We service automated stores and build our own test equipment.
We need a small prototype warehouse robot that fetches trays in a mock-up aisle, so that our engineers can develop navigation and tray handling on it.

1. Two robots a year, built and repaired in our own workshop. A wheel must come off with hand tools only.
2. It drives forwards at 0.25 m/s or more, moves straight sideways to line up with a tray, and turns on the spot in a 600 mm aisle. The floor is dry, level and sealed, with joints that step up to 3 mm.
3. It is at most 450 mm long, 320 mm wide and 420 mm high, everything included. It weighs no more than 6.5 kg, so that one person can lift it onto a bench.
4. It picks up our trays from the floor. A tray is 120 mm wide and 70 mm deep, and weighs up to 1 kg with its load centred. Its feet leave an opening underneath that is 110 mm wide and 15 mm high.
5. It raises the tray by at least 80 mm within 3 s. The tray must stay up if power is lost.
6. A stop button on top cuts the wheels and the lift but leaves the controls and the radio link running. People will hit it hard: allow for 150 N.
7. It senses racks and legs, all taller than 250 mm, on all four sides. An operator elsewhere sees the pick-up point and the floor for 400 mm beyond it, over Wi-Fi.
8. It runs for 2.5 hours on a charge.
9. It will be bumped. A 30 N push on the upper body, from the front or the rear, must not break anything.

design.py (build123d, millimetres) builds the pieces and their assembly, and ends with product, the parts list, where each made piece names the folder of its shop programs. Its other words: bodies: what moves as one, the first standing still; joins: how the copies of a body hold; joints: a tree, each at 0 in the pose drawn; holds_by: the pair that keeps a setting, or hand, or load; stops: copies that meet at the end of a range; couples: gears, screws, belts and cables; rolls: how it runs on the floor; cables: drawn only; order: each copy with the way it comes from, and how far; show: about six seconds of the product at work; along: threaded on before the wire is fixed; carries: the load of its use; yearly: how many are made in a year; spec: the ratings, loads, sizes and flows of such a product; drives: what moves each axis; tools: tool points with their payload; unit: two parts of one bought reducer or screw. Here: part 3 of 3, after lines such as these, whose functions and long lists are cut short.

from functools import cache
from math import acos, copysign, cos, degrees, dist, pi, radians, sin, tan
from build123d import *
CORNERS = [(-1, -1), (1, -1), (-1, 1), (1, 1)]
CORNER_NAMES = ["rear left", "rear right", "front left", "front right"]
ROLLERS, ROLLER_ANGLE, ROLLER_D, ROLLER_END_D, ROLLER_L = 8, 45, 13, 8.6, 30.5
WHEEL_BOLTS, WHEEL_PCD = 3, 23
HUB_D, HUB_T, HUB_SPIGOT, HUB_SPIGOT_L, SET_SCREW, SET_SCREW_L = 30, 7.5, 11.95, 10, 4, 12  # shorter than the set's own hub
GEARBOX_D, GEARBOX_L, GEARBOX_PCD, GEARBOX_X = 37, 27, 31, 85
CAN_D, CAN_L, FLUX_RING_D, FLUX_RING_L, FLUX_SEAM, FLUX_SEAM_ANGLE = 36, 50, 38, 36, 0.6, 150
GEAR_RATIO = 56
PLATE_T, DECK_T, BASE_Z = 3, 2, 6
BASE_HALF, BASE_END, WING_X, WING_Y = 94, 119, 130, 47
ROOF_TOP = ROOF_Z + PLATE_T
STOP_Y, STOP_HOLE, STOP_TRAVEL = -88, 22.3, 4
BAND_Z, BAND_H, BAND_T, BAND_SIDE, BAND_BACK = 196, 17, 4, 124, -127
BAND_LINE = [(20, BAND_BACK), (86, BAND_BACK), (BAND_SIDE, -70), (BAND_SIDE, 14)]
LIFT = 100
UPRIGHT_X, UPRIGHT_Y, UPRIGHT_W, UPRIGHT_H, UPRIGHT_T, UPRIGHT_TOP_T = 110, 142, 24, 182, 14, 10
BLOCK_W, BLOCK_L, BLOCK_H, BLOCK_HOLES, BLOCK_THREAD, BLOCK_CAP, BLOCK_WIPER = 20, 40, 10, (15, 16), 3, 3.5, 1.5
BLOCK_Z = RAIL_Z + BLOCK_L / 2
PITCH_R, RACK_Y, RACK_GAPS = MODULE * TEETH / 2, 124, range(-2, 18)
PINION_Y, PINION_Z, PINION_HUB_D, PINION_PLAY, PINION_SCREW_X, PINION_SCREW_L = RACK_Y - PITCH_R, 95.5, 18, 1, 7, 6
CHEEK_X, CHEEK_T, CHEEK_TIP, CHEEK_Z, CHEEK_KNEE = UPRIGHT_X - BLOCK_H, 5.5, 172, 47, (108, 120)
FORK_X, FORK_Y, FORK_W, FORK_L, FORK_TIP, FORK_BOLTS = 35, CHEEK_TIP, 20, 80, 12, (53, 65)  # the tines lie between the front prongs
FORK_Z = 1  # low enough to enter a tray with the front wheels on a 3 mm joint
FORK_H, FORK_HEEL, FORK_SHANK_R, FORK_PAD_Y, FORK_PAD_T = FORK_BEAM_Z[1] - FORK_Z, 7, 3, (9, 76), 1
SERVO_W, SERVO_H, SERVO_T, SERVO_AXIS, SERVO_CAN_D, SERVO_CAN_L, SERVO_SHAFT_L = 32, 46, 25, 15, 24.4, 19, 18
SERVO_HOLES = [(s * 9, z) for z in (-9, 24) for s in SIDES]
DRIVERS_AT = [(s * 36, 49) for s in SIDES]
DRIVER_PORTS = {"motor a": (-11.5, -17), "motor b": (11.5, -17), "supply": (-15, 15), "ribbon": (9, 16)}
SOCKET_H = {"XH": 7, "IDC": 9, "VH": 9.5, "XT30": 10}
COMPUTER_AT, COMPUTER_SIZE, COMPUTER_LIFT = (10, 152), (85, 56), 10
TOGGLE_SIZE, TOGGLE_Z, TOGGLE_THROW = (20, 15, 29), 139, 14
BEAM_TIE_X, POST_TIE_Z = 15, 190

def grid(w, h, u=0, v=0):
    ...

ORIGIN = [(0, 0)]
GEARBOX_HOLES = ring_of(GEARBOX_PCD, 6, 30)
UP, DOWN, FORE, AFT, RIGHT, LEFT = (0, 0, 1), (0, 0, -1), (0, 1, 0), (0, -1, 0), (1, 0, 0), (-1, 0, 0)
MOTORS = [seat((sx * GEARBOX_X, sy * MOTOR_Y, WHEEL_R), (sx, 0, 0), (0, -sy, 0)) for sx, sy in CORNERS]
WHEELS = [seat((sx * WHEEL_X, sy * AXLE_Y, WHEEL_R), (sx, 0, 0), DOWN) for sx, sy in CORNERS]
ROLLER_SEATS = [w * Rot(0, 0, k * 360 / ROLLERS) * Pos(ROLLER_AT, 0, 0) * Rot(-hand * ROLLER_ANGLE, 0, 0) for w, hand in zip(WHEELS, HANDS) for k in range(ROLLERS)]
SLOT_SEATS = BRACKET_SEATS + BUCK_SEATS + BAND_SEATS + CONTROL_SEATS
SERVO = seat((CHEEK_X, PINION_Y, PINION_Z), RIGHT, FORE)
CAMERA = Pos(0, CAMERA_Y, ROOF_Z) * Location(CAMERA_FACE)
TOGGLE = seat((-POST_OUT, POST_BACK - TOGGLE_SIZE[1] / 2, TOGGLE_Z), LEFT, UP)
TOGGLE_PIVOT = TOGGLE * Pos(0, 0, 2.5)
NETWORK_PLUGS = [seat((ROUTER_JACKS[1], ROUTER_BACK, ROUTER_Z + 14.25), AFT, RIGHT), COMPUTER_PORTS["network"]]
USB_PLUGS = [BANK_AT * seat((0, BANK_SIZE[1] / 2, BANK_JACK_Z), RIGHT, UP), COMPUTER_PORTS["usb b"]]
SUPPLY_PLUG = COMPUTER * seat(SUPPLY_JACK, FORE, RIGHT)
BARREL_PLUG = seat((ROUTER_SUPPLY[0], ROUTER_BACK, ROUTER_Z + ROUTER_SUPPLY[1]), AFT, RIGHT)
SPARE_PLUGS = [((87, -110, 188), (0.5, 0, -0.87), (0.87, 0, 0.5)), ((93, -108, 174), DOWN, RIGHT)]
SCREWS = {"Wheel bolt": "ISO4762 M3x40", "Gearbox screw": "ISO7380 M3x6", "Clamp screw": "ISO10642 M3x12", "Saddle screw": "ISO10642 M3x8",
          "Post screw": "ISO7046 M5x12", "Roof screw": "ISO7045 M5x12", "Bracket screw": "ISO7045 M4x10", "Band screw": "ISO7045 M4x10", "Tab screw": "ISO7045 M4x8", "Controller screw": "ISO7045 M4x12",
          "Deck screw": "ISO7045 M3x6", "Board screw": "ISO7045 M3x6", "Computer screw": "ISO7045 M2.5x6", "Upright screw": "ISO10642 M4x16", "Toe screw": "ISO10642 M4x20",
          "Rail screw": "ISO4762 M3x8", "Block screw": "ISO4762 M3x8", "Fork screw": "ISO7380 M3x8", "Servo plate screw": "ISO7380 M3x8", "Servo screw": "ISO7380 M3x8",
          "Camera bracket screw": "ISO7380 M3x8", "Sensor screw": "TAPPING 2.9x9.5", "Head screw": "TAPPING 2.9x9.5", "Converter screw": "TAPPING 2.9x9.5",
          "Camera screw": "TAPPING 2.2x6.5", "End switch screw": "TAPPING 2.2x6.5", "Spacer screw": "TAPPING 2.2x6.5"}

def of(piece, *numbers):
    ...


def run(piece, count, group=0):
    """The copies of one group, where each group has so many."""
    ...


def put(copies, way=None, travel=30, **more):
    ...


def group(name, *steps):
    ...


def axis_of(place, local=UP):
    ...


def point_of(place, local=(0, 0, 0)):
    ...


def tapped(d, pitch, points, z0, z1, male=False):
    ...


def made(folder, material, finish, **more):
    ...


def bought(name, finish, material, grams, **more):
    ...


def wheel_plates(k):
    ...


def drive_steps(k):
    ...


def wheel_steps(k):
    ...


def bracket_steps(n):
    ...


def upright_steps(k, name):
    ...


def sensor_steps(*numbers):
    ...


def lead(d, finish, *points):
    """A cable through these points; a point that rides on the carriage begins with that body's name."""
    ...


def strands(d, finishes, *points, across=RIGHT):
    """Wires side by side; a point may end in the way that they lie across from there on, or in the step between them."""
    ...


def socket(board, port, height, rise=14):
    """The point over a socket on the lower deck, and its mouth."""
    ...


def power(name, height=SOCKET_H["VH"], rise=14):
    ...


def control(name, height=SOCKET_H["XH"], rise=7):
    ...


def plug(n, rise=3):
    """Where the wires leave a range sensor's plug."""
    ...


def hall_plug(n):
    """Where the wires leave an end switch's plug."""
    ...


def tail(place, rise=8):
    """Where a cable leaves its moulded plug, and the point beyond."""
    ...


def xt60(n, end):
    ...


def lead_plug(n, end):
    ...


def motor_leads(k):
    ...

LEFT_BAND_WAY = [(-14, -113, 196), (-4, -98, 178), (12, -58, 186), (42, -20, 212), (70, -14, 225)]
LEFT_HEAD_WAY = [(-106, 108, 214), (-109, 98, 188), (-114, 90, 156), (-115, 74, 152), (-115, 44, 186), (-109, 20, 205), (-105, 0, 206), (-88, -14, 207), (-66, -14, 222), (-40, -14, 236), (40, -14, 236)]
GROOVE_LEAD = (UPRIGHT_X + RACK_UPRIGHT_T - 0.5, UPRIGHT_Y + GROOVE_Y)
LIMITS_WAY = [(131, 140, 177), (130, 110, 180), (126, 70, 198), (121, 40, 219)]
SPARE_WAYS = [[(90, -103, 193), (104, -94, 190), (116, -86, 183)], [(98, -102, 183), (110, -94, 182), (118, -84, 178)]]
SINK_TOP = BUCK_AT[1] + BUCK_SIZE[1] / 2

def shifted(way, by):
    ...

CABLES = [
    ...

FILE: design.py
    *strands(2.6, ["red", "red"], (-73, -60, 139, UP), (-60, -60, 139), (-38, -56, 133, (0, 1, 1)), (-8, -52, 129, FORE), (10, -43, 120, LEFT), *power("switch", SOCKET_H["XT30"])),
    # stop button: the closed contact to the relay's coil, the open one to the controller
    lead(3.5, "black", (-13, STOP_Y, 300), (-26, STOP_Y, 300), (-56, -88, 284), (-68, -80, 246), (-66, -74, 205), (-52, -72, 176), (-46, -62, 140), (-28, -66, 114), (4, -64, 111), (26, -46, 120), (33, -22, 122), *power("stop", SOCKET_H["XH"])),
    *strands(1.2, ["white", "red"], (13, STOP_Y, 300, FORE), (24, STOP_Y, 301), (36, -96, 313), *lead_plug(1, -1)),
    *strands(1.2, ["white", "red"], *lead_plug(1, 1)[::-1], (94, -80, 327), (104, -66, 319), (106, -63, 298), *lead_plug(0, -1)),
    *strands(1.2, ["green", "red"], *lead_plug(0, 1)[::-1], (120, -84, 238, FORE), *control("stop")),
    # rails
    *strands(2.2, ["red", "black"], *reversed(power("left")), (-36, 28, 124), *socket(DRIVERS_AT[0], DRIVER_PORTS["supply"], SOCKET_H["VH"])),
    *strands(2.2, ["red", "black"], *reversed(power("right")), (4, 28, 124), *socket(DRIVERS_AT[1], DRIVER_PORTS["supply"], SOCKET_H["VH"])),
    *strands(1.6, ["red", "black"], *reversed(power("lift", SOCKET_H["XH"])), (30, -8, 136, FORE), (64, -14, 157), *control("lift supply")),
    *strands(1.8, ["red", "black"], *reversed(power("logic", SOCKET_H["XH"])), (20, -40, 132, FORE), (-24, -54, 150, UP), (-42, -60, 172), *xt60(2, 1)),
    *strands(1.8, ["red", "black"], *xt60(2, -1)[::-1], (-36, -112, 181), (-20, -108, 183), (4, -84, 190), (42, -68, 192, FORE), (58, -67, 184), (60, -66, SINK_TOP)),
    *strands(1.8, ["yellow", "black"], (66, -71.5, 112.5, UP), (68, -80, 112), (84, -94, 110), (106, -96, 108), (122, -89, 107), (122, -76, 107), *control("supply", SOCKET_H["VH"], 5)),
    *strands(1.8, ["red", "black"], *reversed(power("router", SOCKET_H["XH"])), (22, -34, 124, FORE), (-10, -62, 122), (-40, -76, 126), *xt60(1, 1)),
    *strands(1.8, ["red", "black"], *xt60(1, -1)[::-1], (-89, -82, 165), (-90, -76, 177, (0, -1, 1)), (-76, -69, 181, UP), (-63, -56, 182), (-63, -30, 184), (-78, -13, 192, FORE), (-87, -6, 204), (-88, -5, 216.5)),
    lead(3, "black", (-106, -6, 251.5), (-106, -7, 266), (-99, -12, 290), (-83, -18, 286), (-79, -22, 256), (-70, -25, 224), (-60, -50, 213), (-46, -70, 222), (-36, -77, 246), (-16, -68, 280), (14, -56, 281), (35, -38, 267), *tail(BARREL_PLUG)[::-1]),
    # wheel motors, ribbons and the lift's servo
    *[wire for k in range(4) for wire in motor_leads(k)],
    *strands(1.8, ["black"] * 5, *reversed(socket(DRIVERS_AT[0], DRIVER_PORTS["ribbon"], SOCKET_H["IDC"])), (0, 30, 128), (36, -10, 150), (46, -38, 196), (47, -62, 222), (52, -86, 206), (62, -98, 172), (78, -102, 144, (1, 1, 1)), (98, -96, 130, UP), (110, -83, 127), control("left ribbon", SOCKET_H["IDC"])[1]),
    *strands(1.8, ["black"] * 5, *reversed(socket(DRIVERS_AT[1], DRIVER_PORTS["ribbon"], SOCKET_H["IDC"])), (56, 36, 140), (58, -10, 176), (58, -40, 204), (59, -62, 214), (63, -82, 202), (70, -96, 180), (82, -98, 160, (1, 1, 1)), (96, -91, 152, UP), (107, -82, 152), control("right ribbon", SOCKET_H["IDC"])[1]),
    *strands(1.4, ["black", "red", "white"], *control("servo")[::-1], (73, -8, 172), (69, 6, 173, (0, 1, -1)), (72, 14, 183, FORE), (72, 14, POST_TIE_Z), (71, 14, 199), (60, 22, 205), (46, 36, 190), ("carriage", 2, 80, 108), ("carriage", -2, 90, 92, FORE),
             ("carriage", 6, 92, 84.5), ("carriage", BEAM_TIE_X, 92, 84), ("carriage", 32, 92, 85), ("carriage", 46, 98, 100), ("carriage", 54, PINION_Y, 130), ("carriage", 64, PINION_Y, 139), ("carriage", CHEEK_X - SERVO_T, PINION_Y, 140), across=FORE),
    # computer: network, power bank, camera and the serial line
    lead(5, "#f2c200", *tail(NETWORK_PLUGS[0], 19), (-10, -84, 256), (-4, -124, 234), (3, -137, 204), (22, -133, 176), (50, -121, 166), (76, -106, 167), (98, -92, 176), (112, -76, 186), (118, -56, 184), (123, -46, 160),
         (124, -46, 120), (122, -48, 76), (120, -41, 60), (119, -28, 55), (118, -14, 60), (117.6, -8, 72), *tail(NETWORK_PLUGS[1])[::-1]),
    lead(4.5, "black", *tail(USB_PLUGS[0]), (-34, -34, 24), (10, -22, 18), (60, -16, 18), (98, -16, 24), (113, -34, 46), (117, -60, 66), (119, -80, 78), (122, -83, 102), (122, -68, 126), (116, -66, 160), (114, -60, 177), *tail(SUPPLY_PLUG)[::-1]),
    lead(8, "black", (113, -34, 46), (117, -60, 66), (119, -80, 78), (121, -83, 96)),  # spiral wrap on that lead
    lead(3.5, "black", *[tuple(point_of(CAMERA, (0, -2, -z))) for z in (5, 8)], (0, 86, 320), (30, 66, 312), (84, 54, 290), (108, 52, 230), (120, 54, 130), (123, 58, 86), (123.6, 54, 72), (123.6, 43, 66), (123.6, 33, 70), *tail(USB_PLUGS[1])[::-1]),
    *strands(1.4, ["white", "green", "black"], (120, 34.5, 180, FORE), (127, 33, 188), (126, 30, 220), *control("computer")),
    # range sensors, four cores each, and end switches, three
    lead(2, "yellow", *plug(3), (-101, -4, 213), (-102, -12, 211), (-111, -17, 208), (-117, -26, 206), (-117, -52, 206), (-112, -63, 206), (-106, -68, 196), (-106, -80, 172), (-98, -98, 162), (-82, -109, 174), (-66, -108, 196), (-56, -110, 205), (-43, -111, 206), (-29, -110, 205), *LEFT_BAND_WAY, *control("left band")),
    lead(2, "yellow", *plug(2), (-85, -83, 216), (-87, -73, 219), (-97, -69, 215), (-101, -72, 200), (-99, -82, 178), (-82, -102, 163), (-56, -116, 163), (-42, -111, 184), (-29, -108, 198), *shifted(LEFT_BAND_WAY, (0, 0, -3)), *control("left band")),
    lead(1.6, "white", *plug(1), (-42, -104, 213), (-35, -104, 211), (-27, -110, 209), *shifted(LEFT_BAND_WAY, (0, 0, 3)), *control("left band")),
    lead(1.6, "yellow", *plug(4), (48, -104, 213), (56, -104, 209), (63, -107, 198), (74, -107, 188), (94, -98, 186), (112, -90, 181), (119, -80, 179), *control("right band")),
    lead(1.6, "white", *plug(5), (86, -86, 218), (85, -85, 227), (93, -86, 235), (105, -85, 233), (110, -74, 216), (106, -66, 200), (107, -62, 188), (115, -59, 181), (121, -65, 178), (119, -73, 178), *control("right band", rise=5)),
    lead(1.6, "orange", *plug(6), (102, -4, 214), (103, -11, 212), (112, -16, 209), (117, -26, 207), (117, -52, 207), (113, -62, 206), (107, -65, 199), (107, -60, 188), (115, -58, 180), (122, -65, 177), (119.5, -73, 177.5), *control("right band", rise=5)),
    lead(1.6, "green", *plug(7), (-105, 124, 218), (-103, 117, 217), *shifted(LEFT_HEAD_WAY, (0, 0, 1)), *control("left head")),
    lead(1.6, "red", *plug(8), (-110, 136, 222), *shifted(LEFT_HEAD_WAY, (-1, -3, 0)), *control("left head")),
    *[lead(1.6, "yellow", *[tuple(Vector(spare[0]) + t * Vector(spare[1])) for t in (1, -3)], *way, *control("right band")) for spare, way in zip(SPARE_PLUGS, SPARE_WAYS)],
    # the lower end switch's lead is glued into the upright's front groove; both pass under the head's sensors
    lead(1.6, "yellow", *hall_plug(0), (118, 166, 71), (128, 158, 74), (128.5, GROOVE_LEAD[1], 82), (*GROOVE_LEAD, 94), (*GROOVE_LEAD, 104), (*GROOVE_LEAD, 148), (*GROOVE_LEAD, 158), (128.5, GROOVE_LEAD[1], 170), *LIMITS_WAY, *control("limits")),
    lead(1.6, "white", *hall_plug(1), (118, 166, 165), (129, 157, 170), *shifted(LIMITS_WAY, (1, 0, 2)), *control("limits")),
    lead(1.6, "green", *plug(9, 2), (107, 128, 220), (104.5, 129, 226), (106, 128, 233), (113, 120, 238), (116, 100, 239), (118, 50, 246), (120, 30, 247), *control("right head")),
    lead(1.6, "red", *plug(10), (115, 136, 223), (119, 100, 234), (120, 50, 248), (121, 30, 249), *control("right head")),
]

GEARMOTOR = "DC motor 545 12 V 3 A with 56:1 gearbox JGB37 and Hall encoder"
GUIDE, PACK = "linear guide MGN9H, rail 140", "LiPo pack 3S 11.1 V 5 Ah with 20 A protection and thermistor, in its safety bag"
SERVO_UNIT = "brushless servo motor 2418 12 V 0.8 A with self-locking 260:1 worm gearbox JGY, driver and Hall feedback"
WHEEL_SET = "mecanum wheel 60 x 32 with eight rollers of 70 Shore A, from a set of two left and two right"
RANGER, BUCK_UNIT, ROUTER_UNIT = "range sensor VL53L0X 3.3 V with its plug", "step-down converter XL4016 12 V to 5 V 8 A", "Wi-Fi router 9 V 5 W"
COMPUTER_UNIT, STOP_UNIT, TOGGLE_UNIT = "single-board computer 85 x 56, 5 V 3 A", "latching stop button 22 mm, mushroom 40", "toggle switch 12 V 20 A"
SMALL_BUCK_UNIT = "step-down converter 12 V to 9 V 2 A"
RED, BLUE, BLACK = "#ee2a22 plastic", "#16349c plastic", "#1c1c1e plastic"
SHEET = "aluminium 5052-H32"
PRINTS = {"Deck bracket left": RED, "Deck bracket right": RED, "Motor clamp A": RED, "Motor clamp B": RED, "Battery saddle": RED, "Board spacer": RED, "Servo plate": RED,
          "Upright": BLUE, "Carriage": BLUE, "Rack upright": BLACK, "Upright shim": BLACK, "Pinion": BLACK, "Sensor head left": BLACK, "Sensor head right": BLACK,
          "Sensor band left": BLACK, "Sensor band right": BLACK, "Converter plate": BLACK, "Camera bracket": BLACK}
INSERTS = {"Bracket insert": "M3x4", "Saddle insert": "M3x6", "Foot insert": "M4x8", "Rail insert": "M3x6", "Fork insert": "M3x6", "Servo plate insert": "M3x4", "Pinion insert": "M3x4", "Camera insert": "M3x6"}
EACH_WHEEL, EACH_ROLLER = range(len(CORNERS)), range(1, len(ROLLER_SEATS) + 1)
UPRIGHT_NAMES = ["Upright-1", "Rack upright-1"]
LIFT_PER_DEGREE = radians(PITCH_R)

product = {
    "name": "Warehouse robot prototype",
    "yearly": 2,
    "pieces": {
        "Base plate": made("base_plate", "aluminium 6061-T6", "#e6e4e0 paint"),
        "Roof": made("roof", SHEET, "#ececf0 paint"),
        "Upper deck": made("upper_deck", SHEET, "#e6e4e0 paint"),
        "Lower deck": made("lower_deck", SHEET, "#e6e4e0 paint"),
        "Fork": made("fork", SHEET, "aluminium"),
        "Post": made("post", "aluminium 6063-T6", "aluminium"),
        "Hub": made("hub", "aluminium 6061-T6", "aluminium"),
        **{name: made(name.lower().replace(" ", "_"), "PETG", finish) for name, finish in PRINTS.items()},
        "Controller board": made("controller_board", "FR4", "green"),
        "Power board": made("power_board", "FR4", "red"),
        "Driver board": made("driver_board", "FR4", "blue"),
        **{name: {"bought": size} for name, size in SCREWS.items()},
        "Post screw": bought("countersunk screw ISO 7046 M5x12", "zinc steel", "steel", 2, threads=tapped(5, 0.8, ORIGIN, -2.1, -12, True)),
        **{name: {"bought": f"INSERT {size}"} for name, size in INSERTS.items()},
        "Set screw": {"bought": f"ISO4026 M{SET_SCREW}x{SET_SCREW_L}"},
        "Pinion screw": {"bought": f"ISO4026 M3x{PINION_SCREW_L}"},
        "Clamp nut": {"bought": "ISO10511 M3"},
        "Toe nut": {"bought": "ISO10511 M4"},
        "Magnet": {"bought": "MAGNET 6x3"},
        "Slot nut": bought("spring-ball T-slot nut M4 for slot 6", "zinc steel", "steel", 2, threads=tapped(4, 0.7, ORIGIN, -0.6, -5)),
        "Standoff": {"bought": "STANDOFF M3x10"},
        "Slot grommet": bought("edge grommet strip for 2 mm sheet", "black rubber", "rubber", 2),
        "Computer standoff": bought("hexagon standoff M2.5 x 10, tapped through", "brass", "brass", 1.2, threads=tapped(2.5, 0.45, ORIGIN, 0, COMPUTER_LIFT)),
        **{f"Wheel plate {hand}": bought(WHEEL_SET, "aluminium", SHEET, 5.5) for hand in "AB"},
        "Wheel spacer": bought(WHEEL_SET, "#eee8d8 plastic", "acetal (POM)", 24),
        "Roller": bought(WHEEL_SET, "black rubber", "rubber NR", 2.8),
        "Roller sleeve": bought(WHEEL_SET, "#eee8d8 plastic", "acetal (POM)", 0.9),
        "Roller axle": bought(WHEEL_SET, "steel", "steel", 1.9),
        "Roller nut": bought(WHEEL_SET, "zinc steel", "steel", 0.1),
        "Gearbox": bought(GEARMOTOR, "chrome", "steel", 95, threads=tapped(3, 0.5, GEARBOX_HOLES, 0, -5)),
        "Output shaft": bought(GEARMOTOR, "steel", "steel", 15),
        "Motor stator": bought(GEARMOTOR, "zinc steel", "steel", 110),
        "Motor rotor": bought(GEARMOTOR, "blackened steel", "steel", 55),
        "Encoder": bought(GEARMOTOR, BLACK, "FR4", 4),
        "Rail": bought(GUIDE, "steel", "stainless steel 420", 50),
        "Rail block": bought(GUIDE, "steel", "stainless steel 420", 26, threads=[{"male": False, "d": 3, "pitch": 0.5, "from": [-BLOCK_H, y, z], "to": [BLOCK_THREAD - BLOCK_H, y, z]} for y, z in grid(*BLOCK_HOLES)]),
        "Servo case": bought(SERVO_UNIT, "black paint", "zinc", 120, threads=tapped(3, 0.5, SERVO_HOLES, 0, -5)),
        "Servo shaft": bought(SERVO_UNIT, "steel", "steel", 25),
        "Fork pad": bought("self-adhesive rubber strip 12 x 1", "black rubber", "rubber NR", 1),
        "End switch": bought("Hall switch module 3.3 V", BLACK, "FR4", 2),
        "Battery": bought(PACK, "#22384c plastic", "lithium polymer", 410),
        "Battery bag": bought(PACK, "#b4b4b8 plastic", "fabric", 35),
        "Bag binding": bought(PACK, "black fabric", "fabric", 5),
        "Bag flap": bought(PACK, "black fabric", "fabric", 5),
        "Strap": bought("hook-and-loop strap 18 x 250", "black fabric", "fabric", 4),
        "Strap end": bought("hook-and-loop tape 20 x 40", "red fabric", "fabric", 1),
        "Power bank": bought("USB power bank 10 Ah, 5 V 3 A, with protection", "#2a2a2c plastic", "PC-ABS", 230),
        "Range sensor": bought(RANGER, "#5a2d78 plastic", "FR4", 1.5),
        "Sensor plug": bought(RANGER, BLACK, "PA6", 1),
        "Computer": bought(COMPUTER_UNIT, "green plastic", "FR4", 38),
        "Computer sockets": bought(COMPUTER_UNIT, "steel", "steel", 14),
        "Camera": bought("USB camera module 32 x 32, field 80 x 60 degrees, 5 V 1 W", BLACK, "FR4", 14),
        "Converter": bought(BUCK_UNIT, "#17783a plastic", "FR4", 18),
        "Converter sink": bought(BUCK_UNIT, "black paint", "aluminium", 12),
        "Converter capacitor": bought(BUCK_UNIT, "aluminium", "aluminium", 2),
        "Converter choke": bought(BUCK_UNIT, "copper", "copper", 20),
        "Router converter": bought(SMALL_BUCK_UNIT, "#1a5a9c plastic", "FR4", 18),
        "Router converter choke": bought(SMALL_BUCK_UNIT, "copper", "copper", 8),
        "Router converter terminal": bought(SMALL_BUCK_UNIT, "#3fa85a plastic", "PA6", 2),
        "Converter pad": bought("double-sided insulating foam tape 24 x 3", "white plastic", "foam", 1),
        "Tape wrap": bought("insulating tape 19 wide", "white plastic", "PVC", 1),
        "Router": bought(ROUTER_UNIT, "#16181c plastic", "ABS", 110),
        "Router sockets": bought(ROUTER_UNIT, "#f08010 plastic", "PBT-GF30", 12),
        "Aerial": bought(ROUTER_UNIT, BLACK, "ABS", 9),
        "Router pad": bought("self-adhesive hook-and-loop pad", "black fabric", "fabric", 4),
        "Network plug": bought("RJ45 plug with boot", "#f2c200 plastic", "PC", 2),
        "USB plug": bought("moulded USB-A plug of a ready-made lead", BLACK, "PVC", 4),
        "Supply plug": bought("moulded USB-C plug of a ready-made lead", BLACK, "PVC", 2),
        "Barrel plug": bought("DC plug 5.5 x 2.1", BLACK, "PVC", 3),
        "XT60 plug": bought("XT60 plug pair 30 A", "#f5a623 plastic", "PA6", 7),
        "Lead plug": bought("JST SM plug pair, 2 pins", BLACK, "PA6", 1),
        "Roof plug": bought("JST SM plug pair, 2 pins, white", "white plastic", "PA6", 1),
        "Balance plug": bought("JST XH balance plug", "white plastic", "PA6", 1),
        "Spare plug": bought("JST XH plug, 4 pins", "white plastic", "PA6", 0.5),
        "Stop collar": bought(STOP_UNIT, "chrome", "zinc", 35, threads=tapped(22, 1, ORIGIN, 0, -16, True)),
        "Stop head": bought(STOP_UNIT, "#f0283c plastic", "PC", 12),
        "Stop contacts": bought("contact block 1 NC and 1 NO 10 A with its M22 mounting nut", "#3a3c40 plastic", "PA6-GF30", 28, threads=tapped(22, 1, ORIGIN, 0, -14)),
        "Main switch": bought(TOGGLE_UNIT, "#3a3630 plastic", "bakelite", 22),
        "Switch lever": bought(TOGGLE_UNIT, "chrome", "brass", 3),
        "Tie mount": bought("self-adhesive cable tie mount 19 x 19", BLACK, "PA6", 1),
        **{name: bought("cable tie 3 mm", "white plastic", "PA6", 0.5) for name in ("Band tie", "Switch tie", "Converter tie", "Beam tie", "Post tie")},
        "Bank tie": bought("cable tie 3 x 300", BLACK, "PA6", 1),
    },

    "bodies": {
        "frame": ["Base plate-1"],
        **{f"{CORNER_NAMES[k]} wheel": [*(f"{piece}-{k + 1}" for piece in ("Hub", "Output shaft", "Set screw", "Wheel spacer")), *wheel_plates(k), *run("Wheel bolt", WHEEL_BOLTS, k),
                                        *run("Roller axle", ROLLERS, k), *run("Roller nut", 2 * ROLLERS, k)] for k in EACH_WHEEL},
        **{f"{CORNER_NAMES[k]} rotor": of("Motor rotor", k + 1) for k in EACH_WHEEL},
        **{f"roller {n}": [f"Roller-{n}", f"Roller sleeve-{n}"] for n in EACH_ROLLER},
        "carriage": ["Carriage-1", "Beam tie-1", "Magnet-1", "Servo plate-1", "Servo case-1", *run("Rail block", 2), *run("Block screw", 8), *run("Fork", 2), *run("Fork pad", 2), *run("Fork insert", 4), *run("Fork screw", 4),
                     *run("Servo plate insert", 2), *run("Servo plate screw", 2), *run("Servo screw", 4)],
        "pinion": ["Pinion-1", "Servo shaft-1", "Pinion insert-1", "Pinion screw-1"],
        "stop button": ["Stop head-1"],
        "switch lever": ["Switch lever-1"],
    },
    "joins": [
        *[[standoff, "Lower deck-1", "press"] for standoff in run("Standoff", 12)],  # clinched: the sheet flows into a groove under a toothed head
        # the inserts are knurled and set hot, so that the plastic closes round them
        *[[f"Bracket insert-{n}", f"Deck bracket {'left' if n % 2 else 'right'}-{(n + 1) // 2}", "press"] for n in range(1, 9)],
        *[[insert, owner, "press"] for k in range(2) for piece, count, owner in (("Saddle insert", 2, f"Battery saddle-{k + 1}"), ("Foot insert", 2, UPRIGHT_NAMES[k]), ("Rail insert", 3, UPRIGHT_NAMES[k])) for insert in run(piece, count, k)],
        *[[insert, "Carriage-1", "press"] for insert in run("Fork insert", 4) + run("Servo plate insert", 2)],
        *[[insert, "Camera bracket-1", "press"] for insert in run("Camera insert", 2)], ["Pinion insert-1", "Pinion-1", "press"],
        *[[f"Fork pad-{n}", f"Fork-{n}", "glue"] for n in (1, 2)], ["Converter pad-1", "Post-3", "glue"], ["Converter pad-1", "Tape wrap-1", "glue"],
        *[[f"Strap-{n}", other, "tie"] for n in (1, 2) for other in ("Battery bag-1", f"Battery saddle-{n}")],
        *[[f"Band tie-{n}", f"Sensor band {side}-1", "tie"] for side, numbers in (("left", (1, 2, 5, 6)), ("right", (3, 4, 7, 8))) for n in numbers],
        *[[band, other, "tie"] for band in run("Switch tie", 2) for other in ("Main switch-1", "Post-1")],
        ["Bank tie-1", "Power bank-1", "tie"], ["Bank tie-1", "Post-1", "tie"], ["Converter tie-1", "Router converter-1", "tie"], ["Converter tie-1", "Post-3", "tie"],
        ["Beam tie-1", "Carriage-1", "tie"], ["Post tie-1", "Post-4", "tie"], ["Tape wrap-1", "Router converter-1", "glue"], ["Tie mount-1", "Post-1", "glue"],
        ["Router pad-1", "Upper deck-1", "glue"], ["Router pad-1", "Router-1", "glue"],  # two halves, each stuck on, which part to free the router
        ["Computer sockets-1", "Computer-1", "solder"], ["Magnet-1", "Carriage-1", "glue"], ["Strap end-1", "Strap-2", "sew"],
    ],
    "joints": [
        *[{"name": f"{CORNER_NAMES[k]} wheel", "type": "hinge", "on": "frame", "moves": f"{CORNER_NAMES[k]} wheel", "at": point_of(WHEELS[k]), "axis": LEFT} for k in EACH_WHEEL],
        *[{"name": f"{CORNER_NAMES[k]} rotor", "type": "hinge", "on": "frame", "moves": f"{CORNER_NAMES[k]} rotor", "at": point_of(MOTORS[k], (0, 0, -GEARBOX_L - CAN_L / 2)), "axis": LEFT} for k in EACH_WHEEL],
        *[{"name": f"roller {n}", "type": "hinge", "on": f"{CORNER_NAMES[(n - 1) // ROLLERS]} wheel", "moves": f"roller {n}", "at": point_of(ROLLER_SEATS[n - 1]), "axis": axis_of(ROLLER_SEATS[n - 1])} for n in EACH_ROLLER],
        {"name": "lift", "type": "slide", "on": "frame", "moves": "carriage", "at": [0, UPRIGHT_Y, BLOCK_Z], "axis": UP, "range": [0, LIFT], "holds_by": ["Servo shaft-1", "Servo case-1"]},
        {"name": "pinion", "type": "hinge", "on": "carriage", "moves": "pinion", "at": point_of(SERVO), "axis": LEFT},
        {"name": "stop button", "type": "slide", "on": "frame", "moves": "stop button", "at": [0, STOP_Y, ROOF_TOP], "axis": DOWN, "range": [0, STOP_TRAVEL], "holds_by": ["Stop head-1", "Stop collar-1"]},
        {"name": "main switch", "type": "hinge", "on": "frame", "moves": "switch lever", "at": point_of(TOGGLE_PIVOT), "axis": axis_of(TOGGLE, FORE), "range": [0, 2 * TOGGLE_THROW], "holds_by": ["Switch lever-1", "Main switch-1"]},
    ],
    "stops": [*[{"joint": "lift", "at": 0, "between": [f"Rail block-{n}", name]} for n, name in enumerate(UPRIGHT_NAMES, 1)],
              *[{"joint": "lift", "at": LIFT, "between": [f"Rail block-{n}", f"Sensor head {side}-1"]} for n, side in enumerate(("left", "right"), 1)],
              {"joint": "stop button", "at": STOP_TRAVEL, "between": ["Stop head-1", "Stop collar-1"]}],
    "couples": [
        *[{"follows": f"{CORNER_NAMES[k]} rotor", "drive": f"{CORNER_NAMES[k]} wheel", "ratio": GEAR_RATIO, "between": [f"Motor rotor-{k + 1}", f"Output shaft-{k + 1}"], "unit": True} for k in EACH_WHEEL],
        {"follows": "pinion", "drive": "lift", "ratio": 1 / LIFT_PER_DEGREE, "between": ["Pinion-1", "Rack upright-1"]},
    ],
    "drives": [  # wheels: 90 rpm rated, 96 rpm on a level floor, peak at the bridge's 2.4 A. Lift: 0.38 N m at 24 rpm and 1.15 N m at stall, at 93 % through the rack
        *[{"joint": f"{CORNER_NAMES[k]} wheel", "by": [f"Motor stator-{k + 1}", f"Motor rotor-{k + 1}"], "rated": 0.45, "peak": 1.37, "speed": 576} for k in EACH_WHEEL],
        {"joint": "lift", "by": ["Servo case-1", "Servo shaft-1"], "rated": 20.8, "peak": 63, "speed": 42},
    ],
    # the controller ramps the wheels at 1.5 m/s2; stopped much harder with a load, the robot nods 2.7 degrees onto its prongs, which keep it from tipping
    # the wheels also drive it sideways and turn it on the spot
    "rolls": {"along": FORE, "wheels": [[f"{CORNER_NAMES[k]} wheel", *run("Roller", ROLLERS, k)] for k in EACH_WHEEL]},
    "tools": [{"on": "Fork-1", "at": [0, FORK_Y + FORK_L / 2, FORK_Z + PLATE_T + FORK_PAD_T], "payload_kg": 1}],
    "carries": [{"on": run("Fork pad", 2), "newtons": 10}],
    "cables": CABLES,
    "order": [  # screws that go into metal without a lock nut are set with threadlocker
        put("Base plate-1"),
        *[step for k in EACH_WHEEL for step in drive_steps(k)],
        *[step for k in range(2) for step in (group(f"saddle {k + 1}", put(f"Battery saddle-{k + 1}"), put(run("Saddle insert", 2, k), DOWN, 10)), put(f"@saddle {k + 1}", UP, 50), put(run("Saddle screw", 2, k), DOWN, 12))],
        *[step for k in EACH_WHEEL for step in wheel_steps(k)],
        put(run("Post", 4), UP, 60), put(run("Post screw", 4), DOWN, 15),
        *[put(f"Slot nut-{n + 1}", UP, ROOF_TOP + 5 - SLOT_SEATS[n].position.Z) for n in sorted(range(len(SLOT_SEATS)), key=lambda n: SLOT_SEATS[n].position.Z)],
        *[step for n in range(1, 5) for step in bracket_steps(n)],
        group("lower deck", put("Lower deck-1"), put(run("Standoff", 12), DOWN, 12), put("Slot grommet-1", UP, 6)), put("@lower deck", UP, 270), put(run("Deck screw", 4), UP, 10),
        put(["Power board-1", *run("Driver board", 2)], UP, 260), put(run("Board screw", 12), UP, 10),
        *[step for k in range(2) for step in upright_steps(k, UPRIGHT_NAMES[k])],
        group("carriage", put("Carriage-1"), put("Magnet-1", RIGHT, 10), put(run("Fork insert", 4), FORE, 10), put(run("Servo plate insert", 2), RIGHT, 10),
              put(run("Fork", 2), FORE, 20), put(run("Fork screw", 4), FORE, 12), put(run("Fork pad", 2), UP, 10),
              group("servo", put("Servo plate-1"), put(["Servo case-1", "Servo shaft-1"], LEFT, 25), put(run("Servo screw", 4), RIGHT, 25)), put("@servo", RIGHT, 35), put(run("Servo plate screw", 2), RIGHT, 25)),
        put("@carriage", UP, 210), put(run("Block screw", 4, 0), RIGHT, 12), put(run("Block screw", 4, 1), LEFT, 12),
        group("pinion", put("Pinion-1"), put("Pinion insert-1", UP, 20)), put("@pinion", RIGHT, 30), put("Pinion screw-1", UP, 25),
        put(["Sensor head left-1", "Sensor head right-1"], UP, 30), put("Head screw-1", LEFT, 15), put("Head screw-2", RIGHT, 15), *sensor_steps(7, 8, 9, 10),
        put("Converter plate-1", AFT, 20), put(of("Tab screw", 1, 2), AFT, 12),
        put(["Converter-1", "Converter choke-1", *run("Converter sink", 2), *run("Converter capacitor", 4)], AFT, 30), put(run("Converter screw", 4), AFT, 30),
        group("controller", put("Controller board-1"), put(run("Computer standoff", 4), RIGHT, 15), put(run("Computer screw", 4, 0), LEFT, 10), put(["Computer-1", "Computer sockets-1"], RIGHT, 15), put(run("Computer screw", 4, 1), RIGHT, 15),
              *[step for n in range(1, 7) for step in (put(f"Board spacer-{n}", LEFT, 10), put(f"Spacer screw-{n}", RIGHT, 10))]),
        put("@controller", RIGHT, 50), put(run("Controller screw", 6), RIGHT, 35),
        *[step for n in range(5, 9) for step in bracket_steps(n)],
        put("Upper deck-1", UP, 95), put(run("Deck screw", 4, 1), UP, 10),
        put(["Sensor band left-1", "Sensor band right-1"], AFT, 120), put(run("Band screw", 2), AFT, 12), put("Band screw-3", RIGHT, 12), put("Band screw-4", LEFT, 12), *sensor_steps(1, 2, 3, 4, 5, 6),
        put("Router pad-1", UP, 90), put(["Router-1", "Router sockets-1", *run("Aerial", 2)], UP, 90), put(["Network plug-1", "Barrel plug-1"], AFT, 20),
        group("roof", put("Roof-1"), put(["Stop collar-1", "Stop head-1"], UP, 25), put("Stop contacts-1", DOWN, 20),
              group("camera", put("Camera bracket-1"), put(run("Camera insert", 2), UP, 10), put("Camera-1", axis_of(CAMERA), 15), put(run("Camera screw", 4), axis_of(CAMERA), 20)),
              put("@camera", DOWN, 15), put(run("Camera bracket screw", 2), UP, 12)),
        put("@roof", UP, 50), put(run("Roof screw", 4), UP, 15),
        put("Tie mount-1", AFT, 20), put(["Main switch-1", "Switch lever-1"], AFT, 80), put(run("Switch tie", 2), in_place="tied"),
        group("router converter", put(["Router converter-1", "Router converter choke-1", "Router converter terminal-1"]), put("Tape wrap-1", in_place="wound"), put("Converter pad-1", FORE, 10)),
        put("@router converter", path=[[0, -3, 0], [0, 0, 20], [-60, 0, 0]]), put("Converter tie-1", in_place="tied"),
        put("Power bank-1", LEFT, 60), put("Bank tie-1", in_place="tied"), put(run("Band tie", 8), in_place="tied"),
        put(["Battery-1", "Battery bag-1", "Bag binding-1", "Bag flap-1"], AFT, 70), put(run("Strap", 2), in_place="wound"), put("Strap end-1", AFT, 10),
        put([*run("XT60 plug", 3), *run("Spare plug", 2), "Balance plug-1", "Roof plug-1"], AFT, 60), put("Lead plug-1", RIGHT, 30),
        put(["Network plug-2", "USB plug-2"], DOWN, 15), put("Supply plug-1", AFT, 10), put("USB plug-1", path=[[22 * v for v in axis_of(USB_PLUGS[0])], [0, 16, 0], [2 * WING_X, 0, 0]]), put(["Beam tie-1", "Post tie-1"], in_place="tied"),
    ],
    "show": [{"move": {"roll": 150}, "seconds": 1.3}, {"move": {"lift": LIFT}, "seconds": 2.4}, {"move": {"roll": -100}, "seconds": 1.5}, {"move": {"lift": 0}, "seconds": 2.4}, {"move": {"roll": 0}, "seconds": 1}],
    "spec": {"grams": 5700, "volts": 11.1, "run_hours": 2.5,
             # a palm on the stop button; knocks of 30 N, more than it takes to rock the robot
             "loads": [{"on": "Stop head-1", "newtons": 150, "way": DOWN}, {"on": "Sensor head left-1", "newtons": 30, "way": AFT},
                       {"on": "Sensor band left-1", "newtons": 30, "way": FORE, "at": [-BAND_LINE[0][0], BAND_BACK, BAND_Z + BAND_H / 2]}]},
}
